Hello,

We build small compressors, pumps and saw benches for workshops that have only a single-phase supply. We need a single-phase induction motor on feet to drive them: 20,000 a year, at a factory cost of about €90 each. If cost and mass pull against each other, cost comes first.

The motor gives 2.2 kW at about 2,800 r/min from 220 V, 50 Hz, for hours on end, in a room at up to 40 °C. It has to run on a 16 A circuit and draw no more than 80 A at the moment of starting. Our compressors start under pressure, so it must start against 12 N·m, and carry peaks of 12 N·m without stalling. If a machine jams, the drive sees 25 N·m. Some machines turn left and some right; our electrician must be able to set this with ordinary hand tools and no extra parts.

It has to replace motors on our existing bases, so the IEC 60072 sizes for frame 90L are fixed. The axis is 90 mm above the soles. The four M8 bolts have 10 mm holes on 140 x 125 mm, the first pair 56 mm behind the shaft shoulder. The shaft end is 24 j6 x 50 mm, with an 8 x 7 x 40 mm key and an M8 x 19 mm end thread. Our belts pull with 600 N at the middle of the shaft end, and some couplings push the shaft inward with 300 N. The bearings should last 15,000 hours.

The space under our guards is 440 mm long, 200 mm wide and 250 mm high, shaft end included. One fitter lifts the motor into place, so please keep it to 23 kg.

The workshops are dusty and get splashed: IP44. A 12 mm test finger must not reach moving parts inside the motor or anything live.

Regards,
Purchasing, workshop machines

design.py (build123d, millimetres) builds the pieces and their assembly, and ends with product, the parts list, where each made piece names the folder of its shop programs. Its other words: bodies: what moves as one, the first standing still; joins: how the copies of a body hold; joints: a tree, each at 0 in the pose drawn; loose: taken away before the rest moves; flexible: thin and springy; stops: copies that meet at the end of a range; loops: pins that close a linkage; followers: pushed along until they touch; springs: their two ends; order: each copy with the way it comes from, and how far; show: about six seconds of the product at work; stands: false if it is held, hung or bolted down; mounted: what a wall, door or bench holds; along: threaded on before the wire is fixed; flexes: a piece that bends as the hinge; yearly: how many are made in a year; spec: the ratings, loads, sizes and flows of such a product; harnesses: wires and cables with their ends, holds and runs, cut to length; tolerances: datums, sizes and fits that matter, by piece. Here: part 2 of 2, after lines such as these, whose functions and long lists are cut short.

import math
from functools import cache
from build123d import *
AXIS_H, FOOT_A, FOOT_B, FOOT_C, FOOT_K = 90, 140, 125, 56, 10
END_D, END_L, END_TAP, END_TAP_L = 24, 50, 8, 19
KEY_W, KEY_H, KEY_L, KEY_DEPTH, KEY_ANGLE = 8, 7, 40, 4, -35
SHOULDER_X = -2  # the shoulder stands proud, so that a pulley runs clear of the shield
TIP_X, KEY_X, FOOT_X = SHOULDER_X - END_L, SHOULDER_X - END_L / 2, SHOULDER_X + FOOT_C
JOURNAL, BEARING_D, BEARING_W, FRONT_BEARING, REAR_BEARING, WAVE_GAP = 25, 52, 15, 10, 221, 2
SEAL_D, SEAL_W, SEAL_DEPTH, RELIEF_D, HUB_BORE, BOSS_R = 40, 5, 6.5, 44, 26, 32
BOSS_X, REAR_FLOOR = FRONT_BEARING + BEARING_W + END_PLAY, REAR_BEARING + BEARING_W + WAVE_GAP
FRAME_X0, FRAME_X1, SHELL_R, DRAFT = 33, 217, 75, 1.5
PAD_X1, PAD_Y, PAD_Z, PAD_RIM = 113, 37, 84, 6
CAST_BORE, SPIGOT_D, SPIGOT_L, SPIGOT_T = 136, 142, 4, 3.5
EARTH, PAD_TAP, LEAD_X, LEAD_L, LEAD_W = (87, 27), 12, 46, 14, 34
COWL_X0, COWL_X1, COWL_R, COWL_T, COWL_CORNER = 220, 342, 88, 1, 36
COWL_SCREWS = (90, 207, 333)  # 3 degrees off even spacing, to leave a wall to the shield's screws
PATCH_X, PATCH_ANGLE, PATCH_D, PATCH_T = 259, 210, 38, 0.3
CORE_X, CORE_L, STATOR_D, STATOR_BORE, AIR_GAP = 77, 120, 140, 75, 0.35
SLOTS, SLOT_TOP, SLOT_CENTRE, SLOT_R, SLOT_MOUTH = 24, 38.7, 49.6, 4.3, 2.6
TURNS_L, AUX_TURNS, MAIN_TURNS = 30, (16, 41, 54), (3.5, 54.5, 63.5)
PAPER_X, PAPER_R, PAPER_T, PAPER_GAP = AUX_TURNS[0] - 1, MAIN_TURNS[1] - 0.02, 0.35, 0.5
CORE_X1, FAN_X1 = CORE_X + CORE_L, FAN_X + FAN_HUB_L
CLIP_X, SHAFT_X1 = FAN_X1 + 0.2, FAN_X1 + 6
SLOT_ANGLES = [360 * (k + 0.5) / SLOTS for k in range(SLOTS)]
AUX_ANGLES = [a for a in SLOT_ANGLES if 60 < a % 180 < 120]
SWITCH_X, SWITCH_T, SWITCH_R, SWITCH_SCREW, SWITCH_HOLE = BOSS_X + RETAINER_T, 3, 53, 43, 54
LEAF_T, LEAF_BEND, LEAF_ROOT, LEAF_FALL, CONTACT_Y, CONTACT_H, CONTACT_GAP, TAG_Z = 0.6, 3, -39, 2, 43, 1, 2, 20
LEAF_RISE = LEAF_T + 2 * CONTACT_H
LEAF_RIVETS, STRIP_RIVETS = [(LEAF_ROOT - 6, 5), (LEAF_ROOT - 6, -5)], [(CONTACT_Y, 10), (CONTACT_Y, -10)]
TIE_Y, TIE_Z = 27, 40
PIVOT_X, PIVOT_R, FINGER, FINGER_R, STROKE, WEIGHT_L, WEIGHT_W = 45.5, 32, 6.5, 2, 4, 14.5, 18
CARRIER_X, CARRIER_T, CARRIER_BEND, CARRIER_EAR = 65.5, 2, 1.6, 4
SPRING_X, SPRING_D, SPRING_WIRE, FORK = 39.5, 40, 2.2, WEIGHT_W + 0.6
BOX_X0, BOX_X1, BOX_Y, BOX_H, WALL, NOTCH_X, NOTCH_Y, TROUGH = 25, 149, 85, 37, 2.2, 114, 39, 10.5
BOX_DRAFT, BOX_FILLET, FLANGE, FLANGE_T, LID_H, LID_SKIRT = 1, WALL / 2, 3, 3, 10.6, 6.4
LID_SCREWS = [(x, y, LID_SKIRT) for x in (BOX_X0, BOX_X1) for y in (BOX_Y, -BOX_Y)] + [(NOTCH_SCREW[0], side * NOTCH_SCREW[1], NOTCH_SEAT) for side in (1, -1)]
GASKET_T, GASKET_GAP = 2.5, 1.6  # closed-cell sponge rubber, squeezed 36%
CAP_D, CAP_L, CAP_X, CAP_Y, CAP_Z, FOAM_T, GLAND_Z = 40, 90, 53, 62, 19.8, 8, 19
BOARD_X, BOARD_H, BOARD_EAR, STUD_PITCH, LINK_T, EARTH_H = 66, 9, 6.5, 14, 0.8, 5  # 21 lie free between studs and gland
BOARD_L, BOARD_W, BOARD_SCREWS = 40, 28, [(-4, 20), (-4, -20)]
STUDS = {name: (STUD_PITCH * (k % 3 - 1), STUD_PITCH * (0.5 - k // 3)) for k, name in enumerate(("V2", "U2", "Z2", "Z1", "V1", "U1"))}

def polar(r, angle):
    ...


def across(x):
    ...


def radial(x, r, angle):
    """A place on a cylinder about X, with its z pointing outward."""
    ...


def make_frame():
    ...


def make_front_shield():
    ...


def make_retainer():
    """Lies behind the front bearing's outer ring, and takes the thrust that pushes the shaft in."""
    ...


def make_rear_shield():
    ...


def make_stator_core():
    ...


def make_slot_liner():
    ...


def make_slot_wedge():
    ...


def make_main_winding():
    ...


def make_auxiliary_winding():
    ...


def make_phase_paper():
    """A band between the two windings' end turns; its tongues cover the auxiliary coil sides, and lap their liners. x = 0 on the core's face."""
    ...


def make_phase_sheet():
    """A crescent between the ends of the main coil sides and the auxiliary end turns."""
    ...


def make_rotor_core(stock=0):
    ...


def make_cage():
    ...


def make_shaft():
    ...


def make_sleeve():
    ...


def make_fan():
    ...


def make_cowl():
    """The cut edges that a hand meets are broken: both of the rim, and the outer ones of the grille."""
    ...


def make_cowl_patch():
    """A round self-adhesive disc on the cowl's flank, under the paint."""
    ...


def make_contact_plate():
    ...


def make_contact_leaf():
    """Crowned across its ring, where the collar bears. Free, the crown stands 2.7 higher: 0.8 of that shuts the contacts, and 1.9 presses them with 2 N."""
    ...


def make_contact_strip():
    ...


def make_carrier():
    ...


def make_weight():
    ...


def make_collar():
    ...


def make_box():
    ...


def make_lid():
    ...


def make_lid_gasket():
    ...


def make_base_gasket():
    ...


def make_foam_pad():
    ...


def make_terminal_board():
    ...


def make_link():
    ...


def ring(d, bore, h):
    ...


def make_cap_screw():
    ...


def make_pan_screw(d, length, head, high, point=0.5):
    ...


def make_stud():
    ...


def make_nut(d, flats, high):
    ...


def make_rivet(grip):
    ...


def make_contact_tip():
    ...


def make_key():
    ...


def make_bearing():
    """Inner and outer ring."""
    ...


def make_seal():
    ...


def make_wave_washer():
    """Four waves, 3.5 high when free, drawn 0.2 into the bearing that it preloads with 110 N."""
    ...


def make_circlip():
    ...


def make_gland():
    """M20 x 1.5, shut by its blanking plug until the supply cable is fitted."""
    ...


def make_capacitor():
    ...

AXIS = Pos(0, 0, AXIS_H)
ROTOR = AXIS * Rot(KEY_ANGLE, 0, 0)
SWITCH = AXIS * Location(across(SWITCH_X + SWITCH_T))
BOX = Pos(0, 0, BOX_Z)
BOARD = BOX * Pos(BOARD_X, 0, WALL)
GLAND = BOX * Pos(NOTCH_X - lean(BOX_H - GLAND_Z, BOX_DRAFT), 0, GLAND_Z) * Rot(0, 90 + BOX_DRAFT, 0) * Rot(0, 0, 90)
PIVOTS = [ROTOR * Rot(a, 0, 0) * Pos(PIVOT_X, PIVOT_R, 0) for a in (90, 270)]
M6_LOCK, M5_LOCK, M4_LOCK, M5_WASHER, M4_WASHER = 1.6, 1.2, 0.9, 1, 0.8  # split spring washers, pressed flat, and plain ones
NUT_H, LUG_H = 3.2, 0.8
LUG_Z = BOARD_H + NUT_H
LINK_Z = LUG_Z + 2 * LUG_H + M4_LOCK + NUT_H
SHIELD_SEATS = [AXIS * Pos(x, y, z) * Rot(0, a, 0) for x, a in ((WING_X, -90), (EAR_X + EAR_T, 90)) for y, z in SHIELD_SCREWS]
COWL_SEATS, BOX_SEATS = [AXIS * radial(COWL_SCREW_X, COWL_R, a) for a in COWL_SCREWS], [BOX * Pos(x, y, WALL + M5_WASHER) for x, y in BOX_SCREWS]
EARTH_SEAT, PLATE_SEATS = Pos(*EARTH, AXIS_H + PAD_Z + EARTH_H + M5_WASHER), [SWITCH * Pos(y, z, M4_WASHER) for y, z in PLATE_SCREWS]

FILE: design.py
LUG_SEATS = [BOARD * Pos(x, y, LUG_Z + (4 if name == "Z1" else 2) * LUG_H) for name, (x, y) in STUDS.items()]
LINK_SEATS = [BOARD * Pos(*STUDS[name], LINK_Z + LINK_T) for name in ("U2", "Z2", "V1", "U1")]
CORE_FACES = [AXIS * Pos(CORE_X, 0, 0) * Rot(0, 0, 180), AXIS * Pos(CORE_X1, 0, 0)]

if __name__ == "__main__":
    liner, wedge, paper, weight, seal, link, pad = make_slot_liner(), make_slot_wedge(), make_phase_paper(), make_weight(), make_seal(), make_link(), make_foam_pad()
    sheet, (inner, outer) = make_phase_sheet(), make_bearing()
    cap_screw, stud, nut, washer, contact = make_cap_screw(), make_stud(), make_nut(4, 7, NUT_H), ring(9, 4.3, M4_WASHER), make_contact_tip()
    cowl_screw, box_screw = [make_pan_screw(5, length, 9.5, 3.7) for length in (8, 16)]
    lock_6, lock_5, lock_4, washer_5 = ring(9.9, 6.1, M6_LOCK), ring(9.2, 5.1, M5_LOCK), ring(7.6, 4.1, M4_LOCK), ring(10, 5.3, M5_WASHER)
    plate_screw, lid_screw, board_screw = make_pan_screw(4, 16, 8, 3.1), make_pan_screw(2.9, 16, 5.5, 2.4, 2.3), make_pan_screw(3.5, 16, 6.6, 2.9, 2.8)
    plate_rivet, pivot_rivet = make_rivet(SWITCH_T + LEAF_T), make_rivet(FORK + 2 * CARRIER_T)
    assembly = Compound(children=[
        AXIS * make_frame(),  # Frame-1
        AXIS * make_stator_core(),  # Stator core-1
        *[AXIS * Rot(a, 0, 0) * liner for a in SLOT_ANGLES],  # Slot liner
        *[AXIS * radial(CORE_X + CORE_L / 2, SLOT_TOP, a) * wedge for a in SLOT_ANGLES],  # Slot wedge
        AXIS * make_main_winding(),  # Main winding-1
        AXIS * make_auxiliary_winding(),  # Auxiliary winding-1
        *[at * paper for at in CORE_FACES],  # Phase paper
        *[at * Pos(PAPER_X, 0, 0) * Rot(a, 90, 0) * sheet for at in CORE_FACES for a in (0, 180)],  # Phase sheet
        ROTOR * make_shaft(),  # Shaft-1
        ROTOR * make_rotor_core(),  # Rotor core-1
        ROTOR * make_cage(),  # Cage-1
        ROTOR * Pos(KEY_X, 0, END_D / 2 - KEY_DEPTH) * make_key(),  # Key-1
        ROTOR * Pos(SHOULDER_X, 0, 0) * make_sleeve(),  # Shaft sleeve-1
        *[ROTOR * Location(across(x)) * inner for x in (FRONT_BEARING, REAR_BEARING)],  # Bearing inner ring
        *[AXIS * Location(across(x)) * outer for x in (FRONT_BEARING, REAR_BEARING)],  # Bearing outer ring
        AXIS * Pos(REAR_FLOOR - WAVE_GAP - 0.2, 0, 0) * make_wave_washer(),  # Wave washer-1
        AXIS * Location(across(BOSS_X)) * make_retainer(),  # Bearing retainer-1
        AXIS * Pos(FRONT_BEARING - SEAL_DEPTH, 0, 0) * seal,  # Shaft seal-1
        AXIS * Pos(REAR_FLOOR + SEAL_DEPTH, 0, 0) * Rot(0, 180, 0) * seal,  # Shaft seal-2
        AXIS * make_front_shield(),  # Front shield-1
        AXIS * make_rear_shield(),  # Rear shield-1
        *[at * Pos(0, 0, M6_LOCK) * cap_screw for at in SHIELD_SEATS],  # Shield screw
        ROTOR * make_carrier(),  # Governor carrier-1
        *[at * weight for at in PIVOTS],  # Governor weight
        *[at * Pos(0, 0, FORK / 2 + CARRIER_T) * pivot_rivet for at in PIVOTS],  # Pivot rivet
        ROTOR * make_collar(),  # Governor collar-1
        ROTOR * Location(across(SPRING_X)) * ring(SPRING_D, SPRING_D - 2 * SPRING_WIRE, CARRIER_X - SPRING_X),  # Governor spring-1
        SWITCH * Pos(0, 0, -SWITCH_T) * make_contact_plate(),  # Contact plate-1
        SWITCH * make_contact_leaf(),  # Contact leaf-1
        SWITCH * make_contact_strip(),  # Contact strip-1
        *[SWITCH * Pos(CONTACT_Y, 0, z) * Rot(0, a, 0) * contact for z, a in ((LEAF_T, 0), (LEAF_RISE, 180 + LEAF_FALL))],  # Contact tip
        *[SWITCH * Pos(y, z, LEAF_T) * plate_rivet for y, z in LEAF_RIVETS + STRIP_RIVETS],  # Plate rivet
        *[at * Pos(0, 0, -M4_WASHER) * washer for at in PLATE_SEATS],  # Plate washer
        *[at * Pos(0, 0, M4_LOCK) * plate_screw for at in PLATE_SEATS],  # Plate screw
        ROTOR * make_fan(),  # Fan-1
        ROTOR * Pos(CLIP_X + 0.05, 0, 0) * make_circlip(),  # Circlip-1
        AXIS * make_cowl(),  # Cowl-1
        AXIS * radial(PATCH_X, COWL_R, PATCH_ANGLE) * make_cowl_patch(),  # Cowl patch-1
        *[at * Pos(0, 0, M5_LOCK) * cowl_screw for at in COWL_SEATS],  # Cowl screw
        BOX * Pos(0, 0, -(GASKET_GAP + GASKET_T) / 2) * make_base_gasket(),  # Base gasket-1
        BOX * make_box(),  # Terminal box-1
        *[at * Pos(0, 0, -M5_WASHER) * washer_5 for at in BOX_SEATS],  # Box washer
        *[at * Pos(0, 0, M5_LOCK) * box_screw for at in BOX_SEATS],  # Box screw
        Pos(*EARTH, AXIS_H + PAD_Z) * ring(10, 5.3, EARTH_H),  # Earth spacer-1
        EARTH_SEAT * Pos(0, 0, -M5_WASHER) * washer_5,  # Earth washer-1
        EARTH_SEAT * Pos(0, 0, M5_LOCK) * box_screw,  # Earth screw-1
        GLAND * make_gland(),  # Cable gland-1
        GLAND * Pos(0, 0, -WALL - 5) * make_nut(20, 26, 5),  # Gland nut-1
        BOARD * make_terminal_board(),  # Terminal board-1
        *[BOARD * Pos(x, y, BOARD_EAR) * board_screw for x, y in BOARD_SCREWS],  # Board screw
        *[BOARD * Pos(x, y, BOARD_H / 2) * Rot(180, 0, 0) * stud for x, y in STUDS.values()],  # Terminal stud
        *[BOARD * Pos(x, y, BOARD_H) * nut for x, y in STUDS.values()],  # Stud nut
        *[BOARD * Pos(STUD_PITCH / 2, y, LINK_Z) * link for y in (STUD_PITCH / 2, -STUD_PITCH / 2)],  # Link
        *[BOARD * Pos(*STUDS[name], LUG_Z + tier * LUG_H) * washer for name, tier in (("U2", 0), ("Z2", 0), ("U1", 0), ("Z1", 1))],  # Terminal washer
        *[at * Pos(0, 0, M4_LOCK) * nut for at in LUG_SEATS + LINK_SEATS],  # Terminal nut
        BOX * Pos(CAP_X, CAP_Y, CAP_Z) * make_capacitor(),  # Start capacitor-1
        BOX * Pos(CAP_X, -CAP_Y, CAP_Z) * make_capacitor(),  # Run capacitor-1
        *[BOX * Pos(CAP_X + CAP_L / 2, y, BOX_H + LID_H - WALL) * pad for y in (CAP_Y, -CAP_Y)],  # Foam pad
        BOX * Pos(0, 0, BOX_H) * make_lid_gasket(),  # Lid gasket-1
        BOX * Pos(0, 0, BOX_H) * make_lid(),  # Lid-1
        *[BOX * Pos(x, y, BOX_H + seat) * lid_screw for x, y, seat in LID_SCREWS],  # Lid screw
        *[at * lock_6 for at in SHIELD_SEATS],  # Spring washer M6
        *[at * lock_5 for at in COWL_SEATS + BOX_SEATS + [EARTH_SEAT]],  # Spring washer M5
        *[at * lock_4 for at in PLATE_SEATS + LUG_SEATS + LINK_SEATS],  # Spring washer M4
    ])


def made(name, material, finish, **more):
    return {name: {"folder": name.lower().replace(" ", "_"), "material": material, "finish": finish, **more}}


def copies(name, count, first=1):
    return [f"{name}-{k}" for k in range(first, first + count)]


def put(names, way=None, travel=30, **how):
    return {"put": [names] if isinstance(names, str) else names, **({"from": list(way), "travel": travel} if way else {}), **how}


def thread(d, pitch, place, length, male=False):
    """A thread that goes down the z of a place."""
    return {"male": male, "d": d, "pitch": pitch, "from": list(place.position), "to": list((place * Pos(0, 0, -length)).position)}


def spot(place, *point):
    return list((place * Pos(*point)).position)


def way(place, *vector):
    return list((place * Pos(*vector)).position - place.position)


def leads(name, after, wire, amps, *wires, **more):
    """A set of leads. Each is (its end on the unit, stud, tier and angle of its ring lug, lengths and points on its way).
    The silicone leads come from the hot inside, and are sleeved where they pass the iron."""
    ends, runs, table = {}, [], []
    for k, (end, stud, tier, angle, *route) in enumerate(wires, 1):
        ends[f"lead {k}"] = end
        ends[stud] = {"on": f"Terminal stud-{list(STUDS).index(stud) + 1}", "by": "ring M4", "at": spot(BOARD, *STUDS[stud], LUG_Z + tier * LUG_H),
                      "out": [*polar(1, angle), 0], "row": UP, "after": "Run capacitor-1"}
        runs.append({"via": [f"lead {k}", *route, stud], **({"cover": "sleeve"} if "silicone" in wire else {})})
        table.append([stud, f"lead {k}.1", f"{stud}.1", wire, amps])
    return {"name": name, "after": after, "ends": ends, "runs": runs, "wires": table, **more}


def main_end(y):
    return {"on": "Main winding-1", "by": "lead", "at": [CORE_X - TURNS_L + 4, y, AXIS_H + math.sqrt(MAIN_TURNS[2]**2 - y**2)], "out": UP}


def aux_end(y):
    return {"on": "Auxiliary winding-1", "by": "lead", "at": [CORE_X - TURNS_L, y, AXIS_H + 46], "out": [-1, 0, 1]}


def tag_end(copy, y):
    """A solder tag; it is riveted down to the contact plate, and stands still."""
    return {"on": copy, "by": "solder", "at": spot(SWITCH, y, TAG_Z, LEAF_T), "out": [0.4, -y / 200, 1], "after": "@switch"}


def tie(y):
    """A tie through the contact plate and round its rim keeps a switch lead clear of the governor."""
    return {"tie": "Contact plate-1", "at": spot(SWITCH, y, TIE_Z, 1.6), "along": [0.15, -y / TIE_Y, 0.7], "after": "@switch"}


def cap_end(copy, y):
    return {"on": copy, "by": "lead", "at": spot(BOX, CAP_X, y, CAP_Z), "out": FRONT}


def shield_fits(face, floor, way, *more):
    """A js6 spigot; true to it an H7 bearing seat with its floor, and an H8 seal seat."""
    register = [face + way * SPIGOT_L / 2, SPIGOT_D / 2, 0]
    return {"datums": [[face, SHELL_R - 2, 0], register], "features": [
        {"at": register, "size": "js6"}, {"at": [floor + way * BEARING_W / 2, BEARING_D / 2, 0], "size": "H7", "position": 0.03},
        {"at": [floor, BEARING_D / 2 - 2, 0], "place": 0.04}, {"at": [floor - way * SEAL_W, SEAL_D / 2, 0], "size": "H8"}, *more]}


BLUE, BLACK = "#1659b0 paint", "#26292b plastic"
FRONT, REAR, UP, DOWN = (-1, 0, 0), (1, 0, 0), (0, 0, 1), (0, 0, -1)
LINERS, WEDGES = copies("Slot liner", SLOTS), copies("Slot wedge", SLOTS)
SWING = math.degrees(math.asin(STROKE / FINGER))
LEAF_OPEN = math.degrees(CONTACT_GAP / (CONTACT_Y - LEAF_ROOT))
COIL = ["Auxiliary winding-1" if a in AUX_ANGLES else "Main winding-1" for a in SLOT_ANGLES]

product = {
    "name": "Single-phase foot-mounted induction motor",
    "yearly": 20000,
    "pieces": {
        **made("Frame", "cast iron", BLUE), **made("Front shield", "cast iron", BLUE), **made("Rear shield", "cast iron", BLUE),
        **made("Stator core", "electrical steel M400-50A", "steel"), **made("Rotor core", "electrical steel M400-50A", "steel"),
        **made("Slot liner", "polyester film", "white plastic"), **made("Slot wedge", "polyester film", "white plastic"),
        **made("Phase paper", "polyester film", "white plastic"), **made("Phase sheet", "polyester film", "white plastic"),
        **made("Main winding", "copper winding", "copper"), **made("Auxiliary winding", "copper winding", "copper"),
        **made("Cage", "aluminium A356", "aluminium"),  # 40% IACS: 1.8 ohm hot, referred to the main winding, which gives 2.2 kW at 5 to 6% slip
        **made("Shaft", "steel C45", "steel"), **made("Shaft sleeve", "LDPE", "#c9cc12 plastic", flexible=True),
        **made("Bearing retainer", "structural steel S355", "zinc steel"),
        **made("Governor carrier", "structural steel S355", "zinc steel"), **made("Governor weight", "sintered steel", "steel"),
        **made("Governor collar", "PA6-GF30", "black plastic"), **made("Governor spring", "spring steel", "steel"),
        **made("Contact plate", "PBT-GF30 V0", "#8c2318 plastic"), **made("Contact leaf", "phosphor bronze", "bronze", flexible=True),
        **made("Contact strip", "brass C260", "brass"),
        **made("Fan", "PP-GF30", "black plastic"), **made("Cowl", "steel DC01", BLUE), **made("Cowl patch", "polyester film", BLUE, flexible=True),
        **made("Terminal box", "PC-ABS V0", BLACK), **made("Lid", "PC-ABS V0", BLACK),
        # the foam is closed-cell EPDM sponge rubber
        **made("Base gasket", "foam", "black foam"), **made("Lid gasket", "foam", "black foam"), **made("Foam pad", "foam", "dark grey foam"),
        **made("Terminal board", "bakelite", "#3a2a22 plastic"), **made("Link", "brass C260", "brass"),
        "Bearing inner ring": {"bought": "BEARING 6205"}, "Bearing outer ring": {"bought": "BEARING 6205"},  # 6205-2RS C3, sealed and greased for life
        "Wave washer": {"bought": "wave spring washer 51 x 45 x 0.5 for bearing 6205", "material": "spring steel", "finish": "blackened steel", "grams": 2, "flexible": True},
        "Shaft seal": {"bought": "shaft seal DIN 3760 25 x 40 x 5 NBR", "material": "rubber NBR", "finish": "black rubber", "grams": 6},
        "Key": {"bought": "parallel key ISO 773 8 x 7 x 40", "material": "steel C45", "finish": "steel", "grams": 17},
        "Circlip": {"bought": "circlip DIN 471 22 x 1.2", "material": "spring steel", "finish": "blackened steel", "grams": 2, "flexible": True},
        "Contact tip": {"bought": "contact button AgNi 5 x 1", "material": "silver contact AgNi", "finish": "silver", "grams": 0.16},
        "Start capacitor": {"bought": "motor start capacitor 250 uF 300 V AC, 40 x 90, with bleed resistor and leads", "material": "PP", "finish": "black plastic", "grams": 140},
        "Run capacitor": {"bought": "motor run capacitor 40 uF 450 V AC class S2, 40 x 90, with leads", "material": "PP", "finish": "white plastic", "grams": 130},
        "Cable gland": {"bought": "cable gland M20 x 1.5 with blanking plug", "material": "PA6", "finish": "black plastic", "grams": 10,
                        "threads": [thread(20, 1.5, Pos(), 8, True)]},
        "Gland nut": {"bought": "gland locknut M20 x 1.5", "material": "PA6", "finish": "black plastic", "grams": 2, "threads": [thread(20, 1.5, Pos(0, 0, 5), 5)]},
        # shield screws and their washers take their blue when the assembled motor is sprayed
        "Shield screw": {"bought": "ISO4762 M6x30", "finish": BLUE}, "Cowl screw": {"bought": "ISO7045 M5x8", "finish": "brass"},
        "Box screw": {"bought": "ISO7045 M5x16"}, "Box washer": {"bought": "ISO7089 M5"}, "Plate washer": {"bought": "ISO7089 M4"},
        "Earth screw": {"bought": "ISO7045 M5x16"}, "Earth washer": {"bought": "ISO7089 M5"}, "Plate screw": {"bought": "ISO7045 M4x16"},
        "Earth spacer": {"bought": "spacer 10 x 5.3 x 5, brass", "material": "brass C360", "finish": "brass", "grams": 2.4},
        "Spring washer M6": {"bought": "spring lock washer DIN 7980 M6", "material": "spring steel", "finish": BLUE, "grams": 0.6},
        "Spring washer M5": {"bought": "spring lock washer DIN 127 B M5", "material": "spring steel", "finish": "zinc steel", "grams": 0.4},
        "Spring washer M4": {"bought": "spring lock washer DIN 127 B M4", "material": "spring steel", "finish": "zinc steel", "grams": 0.2},
        "Lid screw": {"bought": "TAPPING 2.9x16"}, "Board screw": {"bought": "TAPPING 3.5x16"},
        # semi-tubular rivets: only their ends are rolled over, so the plate doesn't crack and the weights swing free
        "Plate rivet": {"bought": f"RIVET 3x{SWITCH_T + LEAF_T:g}"}, "Pivot rivet": {"bought": f"RIVET 3x{FORK + 2 * CARRIER_T:g}"},
        **{name: {"bought": size, "material": "brass C260", "finish": "brass"} for name, size in (
            ("Terminal stud", "ISO4017 M4x20"), ("Stud nut", "ISO4032 M4"), ("Terminal nut", "ISO4032 M4"), ("Terminal washer", "ISO7089 M4"))},
    },
    "bodies": {
        "frame": ["Frame-1"],
        "rotor": ["Shaft-1", "Rotor core-1", "Cage-1", "Key-1", *copies("Bearing inner ring", 2), "Governor carrier-1", *copies("Pivot rivet", 2),
                  "Governor spring-1", "Fan-1", "Circlip-1"],
        "collar": ["Governor collar-1"], "weight 1": ["Governor weight-1"], "weight 2": ["Governor weight-2"], "sleeve": ["Shaft sleeve-1"],
        "leaf": ["Contact leaf-1", "Contact tip-2"],
    },
    "joins": [
        ["Stator core-1", "Frame-1", "press"], ["Rotor core-1", "Shaft-1", "press"], ["Cage-1", "Rotor core-1", "overmould"], ["Fan-1", "Shaft-1", "press"],
        ["Key-1", "Shaft-1", "press"],  # keyway P9; keys, bearings and seals are drawn without their own oversize
        ["Governor carrier-1", "Shaft-1", "press"], *[[ring_, "Shaft-1", "press"] for ring_ in copies("Bearing inner ring", 2)],
        ["Shaft seal-1", "Front shield-1", "press"], ["Shaft seal-2", "Rear shield-1", "press"],
        ["Contact tip-1", "Contact strip-1", "weld"], ["Contact tip-2", "Contact leaf-1", "weld"],
        *[[foam, "Lid-1", "glue"] for foam in [*copies("Foam pad", 2), "Lid gasket-1"]], ["Cowl patch-1", "Cowl-1", "glue"],  # self-adhesive
        *[[a, "Stator core-1", "glue"] for a in LINERS + WEDGES], *[[a, b, "glue"] for a, b in zip(COIL, LINERS)],
        *[[a, "Main winding-1", "glue"] for a in copies("Phase paper", 2) + copies("Phase sheet", 4)],
    ],
    "joints": [
        {"name": "shaft", "type": "hinge", "on": "frame", "moves": "rotor", "at": [0, 0, AXIS_H], "axis": REAR},
        {"name": "governor", "type": "slide", "on": "rotor", "moves": "collar", "at": [PIVOT_X, 0, AXIS_H], "axis": REAR, "range": [0, STROKE]},
        *[{"name": f"swing {k}", "type": "hinge", "on": "rotor", "moves": f"weight {k}", "at": spot(at, 0, 0, 0), "axis": way(at, 0, 0, 1), "range": [0, SWING]}
          for k, at in enumerate(PIVOTS, 1)],
        # the leaf bends along its length, while its riveted root and solder tag stand still; a hinge that opens the contacts by 2
        {"name": "leaf", "type": "hinge", "on": "frame", "moves": "leaf", "at": spot(SWITCH, LEAF_ROOT, 0, LEAF_T / 2), "axis": DOWN, "range": [0, LEAF_OPEN],
         "flexes": "Contact leaf-1"},
        {"name": "sleeve", "type": "slide", "on": "rotor", "moves": "sleeve", "at": [SHOULDER_X, 0, AXIS_H], "axis": FRONT, "range": [0, END_L + 10], "loose": True},
    ],
    "loops": [{"between": ["collar", f"weight {k}"], "type": "slot", "at": spot(at, 0, -FINGER, 0), "axis": way(at, 0, 0, 1), "along": way(at, 0, 1, 0)}
              for k, at in enumerate(PIVOTS, 1)],
    "stops": [{"joint": "governor", "at": 0, "between": ["Governor weight-1", "Governor collar-1"]},
              {"joint": "governor", "at": STROKE, "between": ["Governor collar-1", "Governor carrier-1"]}],
    "springs": [{"copy": "Governor spring-1", "from": ["collar", [SPRING_X, 0, AXIS_H]], "to": ["rotor", [CARRIER_X, 0, AXIS_H]]}],
    "followers": [{"joint": "leaf", "between": ["Contact leaf-1", "Governor collar-1"], "toward": 1}],
    "order": [
        {"group": "stator", "steps": [  # the coils are wound on formers and drawn in through the slots' mouths
            put("Stator core-1"), put(LINERS, REAR, 130), put("Main winding-1", in_place="wound"), put("Phase paper-1", FRONT), put("Phase paper-2", REAR),
            put(copies("Phase sheet", 2), FRONT), put(copies("Phase sheet", 2, 3), REAR), put("Auxiliary winding-1", in_place="wound"), put(WEDGES, REAR, 160)]},
        {"group": "cage rotor", "steps": [put("Rotor core-1"), put("Cage-1", FRONT)]},  # the cage is cast into the core, not pushed in
        {"group": "governor", "steps": [
            put("Governor carrier-1"), put("Governor spring-1", FRONT), put("Governor collar-1", FRONT),
            *[step for k, at in enumerate(PIVOTS, 1) for step in (put(f"Governor weight-{k}", way(at, 0, 1, 0)), put(f"Pivot rivet-{k}", way(at, 0, 0, 1)))]]},
        {"group": "strip", "steps": [put("Contact strip-1"), put("Contact tip-1", REAR)]},
        {"group": "leaf", "steps": [put("Contact leaf-1"), put("Contact tip-2", FRONT)]},
        {"group": "switch", "steps": [put("Contact plate-1"), put("@strip", REAR), put("@leaf", REAR), put(copies("Plate rivet", 4), REAR)]},
        {"group": "front", "steps": [put("Front shield-1"), put("Shaft seal-1", REAR, 40)]},
        # With core and governor on it, the rotor is trued and balanced. A thimble leads the seal over keyway and shoulder,
        # and a long screwdriver reaches the retainer's screws along the core.
        {"group": "rotor", "steps": [
            put("Shaft-1"), put("@cage rotor", REAR, 240), put("@governor", FRONT, 125), put("@switch", FRONT, 95), put("Bearing retainer-1", FRONT, 85),
            put(["Bearing inner ring-1", "Bearing outer ring-1"], FRONT, 80), put("@front", FRONT, 100),
            put(copies("Plate washer", 2), REAR), put(copies("Spring washer M4", 2), REAR), put(copies("Plate screw", 2), REAR),
            put(["Bearing inner ring-2", "Bearing outer ring-2"], REAR, 80)]},
        {"group": "rear", "steps": [put("Rear shield-1"), put("Shaft seal-2", FRONT, 40), put("Wave washer-1", FRONT)]},
        {"group": "board", "steps": [put("Terminal board-1"), put(copies("Terminal stud", 6), DOWN), put(copies("Stud nut", 6), UP)]},
        {"group": "lid", "steps": [put("Lid-1"), put(copies("Foam pad", 2), DOWN), put("Lid gasket-1", DOWN)]},
        put("Frame-1"), put("@stator", REAR, 190), put("@rotor", FRONT, 270),
        put(copies("Spring washer M6", 4), FRONT), put(copies("Shield screw", 4), FRONT, 40),
        put("@rear", REAR, 90), put(copies("Spring washer M6", 4, 5), REAR), put(copies("Shield screw", 4, 5), REAR, 40),
        put("Fan-1", REAR, 40), put("Circlip-1", REAR, 10), put("Cowl-1", REAR, 100), put("Cowl patch-1", (0, *polar(1, PATCH_ANGLE)), 10),
        *[put(f"{name}-{k}", (0, *polar(1, a)), 15) for k, a in enumerate(COWL_SCREWS, 1) for name in ("Spring washer M5", "Cowl screw")],
        put("Base gasket-1", UP), put("Terminal box-1", UP), put("Earth spacer-1", UP, 50), put(copies("Box washer", 4) + ["Earth washer-1"], UP, 50),
        put(copies("Spring washer M5", 5, 4), UP, 50), put(copies("Box screw", 4) + ["Earth screw-1"], UP, 60),
        put("Cable gland-1", way(GLAND, 0, 0, 1), 20), put("Gland nut-1", way(GLAND, 0, 0, -1), 10),
        put("@board", UP, 50), put(copies("Board screw", 2), UP, 50), put(copies("Terminal washer", 4), UP),
        put(["Start capacitor-1", "Run capacitor-1"], UP, 50), put(copies("Spring washer M4", 6, 3), UP), put(copies("Terminal nut", 6), UP),
        put(copies("Link", 2), UP), put(copies("Spring washer M4", 4, 9), UP), put(copies("Terminal nut", 4, 7), UP),
        put("@lid", UP), put(copies("Lid screw", len(LID_SCREWS)), UP),
        put("Key-1", way(ROTOR, 0, 0, 1), 10), put("Shaft sleeve-1", FRONT, 55),
    ],
    # The installer's cable comes from a switch with fuse and overload relay, through the gland, to U1, U2 and the earth screw.
    # The links join U1 to V1 and U2 to Z2; set across the board, they reverse the motor.
    "harnesses": [
        leads("Main leads", "@stator", "1.5 mm2 red silicone", 10,
              (main_end(-7), "U1", 1, -110, 125, [43, -7, 176], [42, -8, 198], [54, -20, 212], [68, -33, 206], [72, -28, 194]),
              (main_end(14), "U2", 1, 105, 110, [43, 14, 176], [41, 15, 198], [47, 26, 210], [58, 35, 202], [61, 27, 193])),
        leads("Auxiliary leads", "@stator", "0.75 mm2 blue silicone", 4.2,
              (aux_end(1), "Z1", 0, -150, 110, [43, 1, 148], [42, 1, 176], [38, 0, 200], [33, -10, 204], [34, -17, 193]),
              (aux_end(5), "Z2", 1, 110, 145, [43, 5, 148], [42, 5, 176], [44, 6, 200], [56, 16, 213], [69, 33, 208], [72, 28, 194])),
        leads("Switch leads", "@rotor", "0.75 mm2 black silicone", 4,
              (tag_end("Contact leaf-1", LEAF_ROOT - 6), "V1", 0, -95, 28, "tie 1", 150,
               [38, -10, 146], [42, -3, 162], [42, -3, 178], [44, -4, 202], [54, -16, 207], [62, -32, 202], [64, -27, 192]),
              (tag_end("Contact strip-1", CONTACT_Y), "V2", 0, 125, 28, "tie 2", 120,
               [38, 13, 146], [42, 9, 162], [42, 9, 178], [35, 12, 200], [34, 24, 202], [40, 24, 192]),
              holds={"tie 1": tie(-TIE_Y), "tie 2": tie(TIE_Y)}),
        leads("Run capacitor leads", "Run capacitor-1", "0.75 mm2 yellow", 4.2,
              (cap_end("Run capacitor-1", -4 - CAP_Y), "Z1", 2, -95, 65, [40, -62, 195], [39, -46, 193], [49, -30, 191]),
              (cap_end("Run capacitor-1", 4 - CAP_Y), "V1", 1, -122, 54, [45, -54, 195], [46, -42, 194], [54, -27, 191])),
        leads("Start capacitor leads", "Start capacitor-1", "0.75 mm2 yellow", 4,
              (cap_end("Start capacitor-1", CAP_Y - 4), "V2", 1, 95, 50, [44, 53, 194], [46, 40, 192], [50, 28, 191]),
              (cap_end("Start capacitor-1", CAP_Y + 4), "Z1", 3, -122, 140, [38, 60, 192], [32, 34, 184], [32, -16, 184], [34, -30, 189], [41, -25, 192])),
    ],
    "tolerances": {
        "Shaft": {"features": [{"at": [KEY_X, END_D / 2, 0], "size": [-0.004, 0.009]},  # j6; the journals are k6
                               *[{"at": [x + BEARING_W / 2, JOURNAL / 2, 0], "size": [-0.008, 0.005]} for x in (FRONT_BEARING, REAR_BEARING)],
                               *[{"at": [x, JOURNAL / 2 + 1.5, 0], "place": 0.1} for x in (FRONT_BEARING + BEARING_W, REAR_BEARING)]]},
        "Frame": {"datums": [[FRAME_X1, SHELL_R - 2, 0], [CORE_X + CORE_L / 2, STATOR_D / 2, 0]],
                  "features": [{"at": [CORE_X + CORE_L / 2, STATOR_D / 2, 0], "size": "H7"}, {"at": [FRAME_X0, SHELL_R - 2, 0], "place": 0.1},
                               *[{"at": [x, SPIGOT_D / 2, 0], "size": "H7", "position": 0.04} for x in (FRAME_X0 + 3, FRAME_X1 - 3)]]},
        "Front shield": shield_fits(FRAME_X0, FRONT_BEARING, 1, {"at": [BOSS_X, BOSS_R - 2, 0], "place": 0.04}),
        "Rear shield": shield_fits(FRAME_X1, REAR_FLOOR, -1),
    },
    "stands": False, "mounted": ["Frame-1"],  # in use, four M8 bolts of the driven machine hold its feet
    "show": [{"move": {"sleeve": END_L + 10}, "seconds": 1}, {"move": {"shaft": 180}, "seconds": 1},
             {"move": {"shaft": 540, "governor": STROKE}, "seconds": 0.8, "steady": True}, {"move": {"shaft": 2700}, "seconds": 3.2, "steady": True}],
    "spec": {"volts": 220, "watts": 2860, "ip": 44, "rpm": 2820, "size": [395, 176, 223],
             "mates": [["Frame-1", "IEC 90L feet"], ["Shaft-1", "keyed shaft 24"]],
             "loads": [{"joint": "shaft", "newton_metres": 25}, {"on": "Shaft-1", "newtons": 600, "way": [0, 1, 0], "at": [KEY_X, 0, AXIS_H]},
                       {"on": "Shaft-1", "newtons": 300, "way": REAR, "at": [TIP_X, 0, AXIS_H]}]},
}
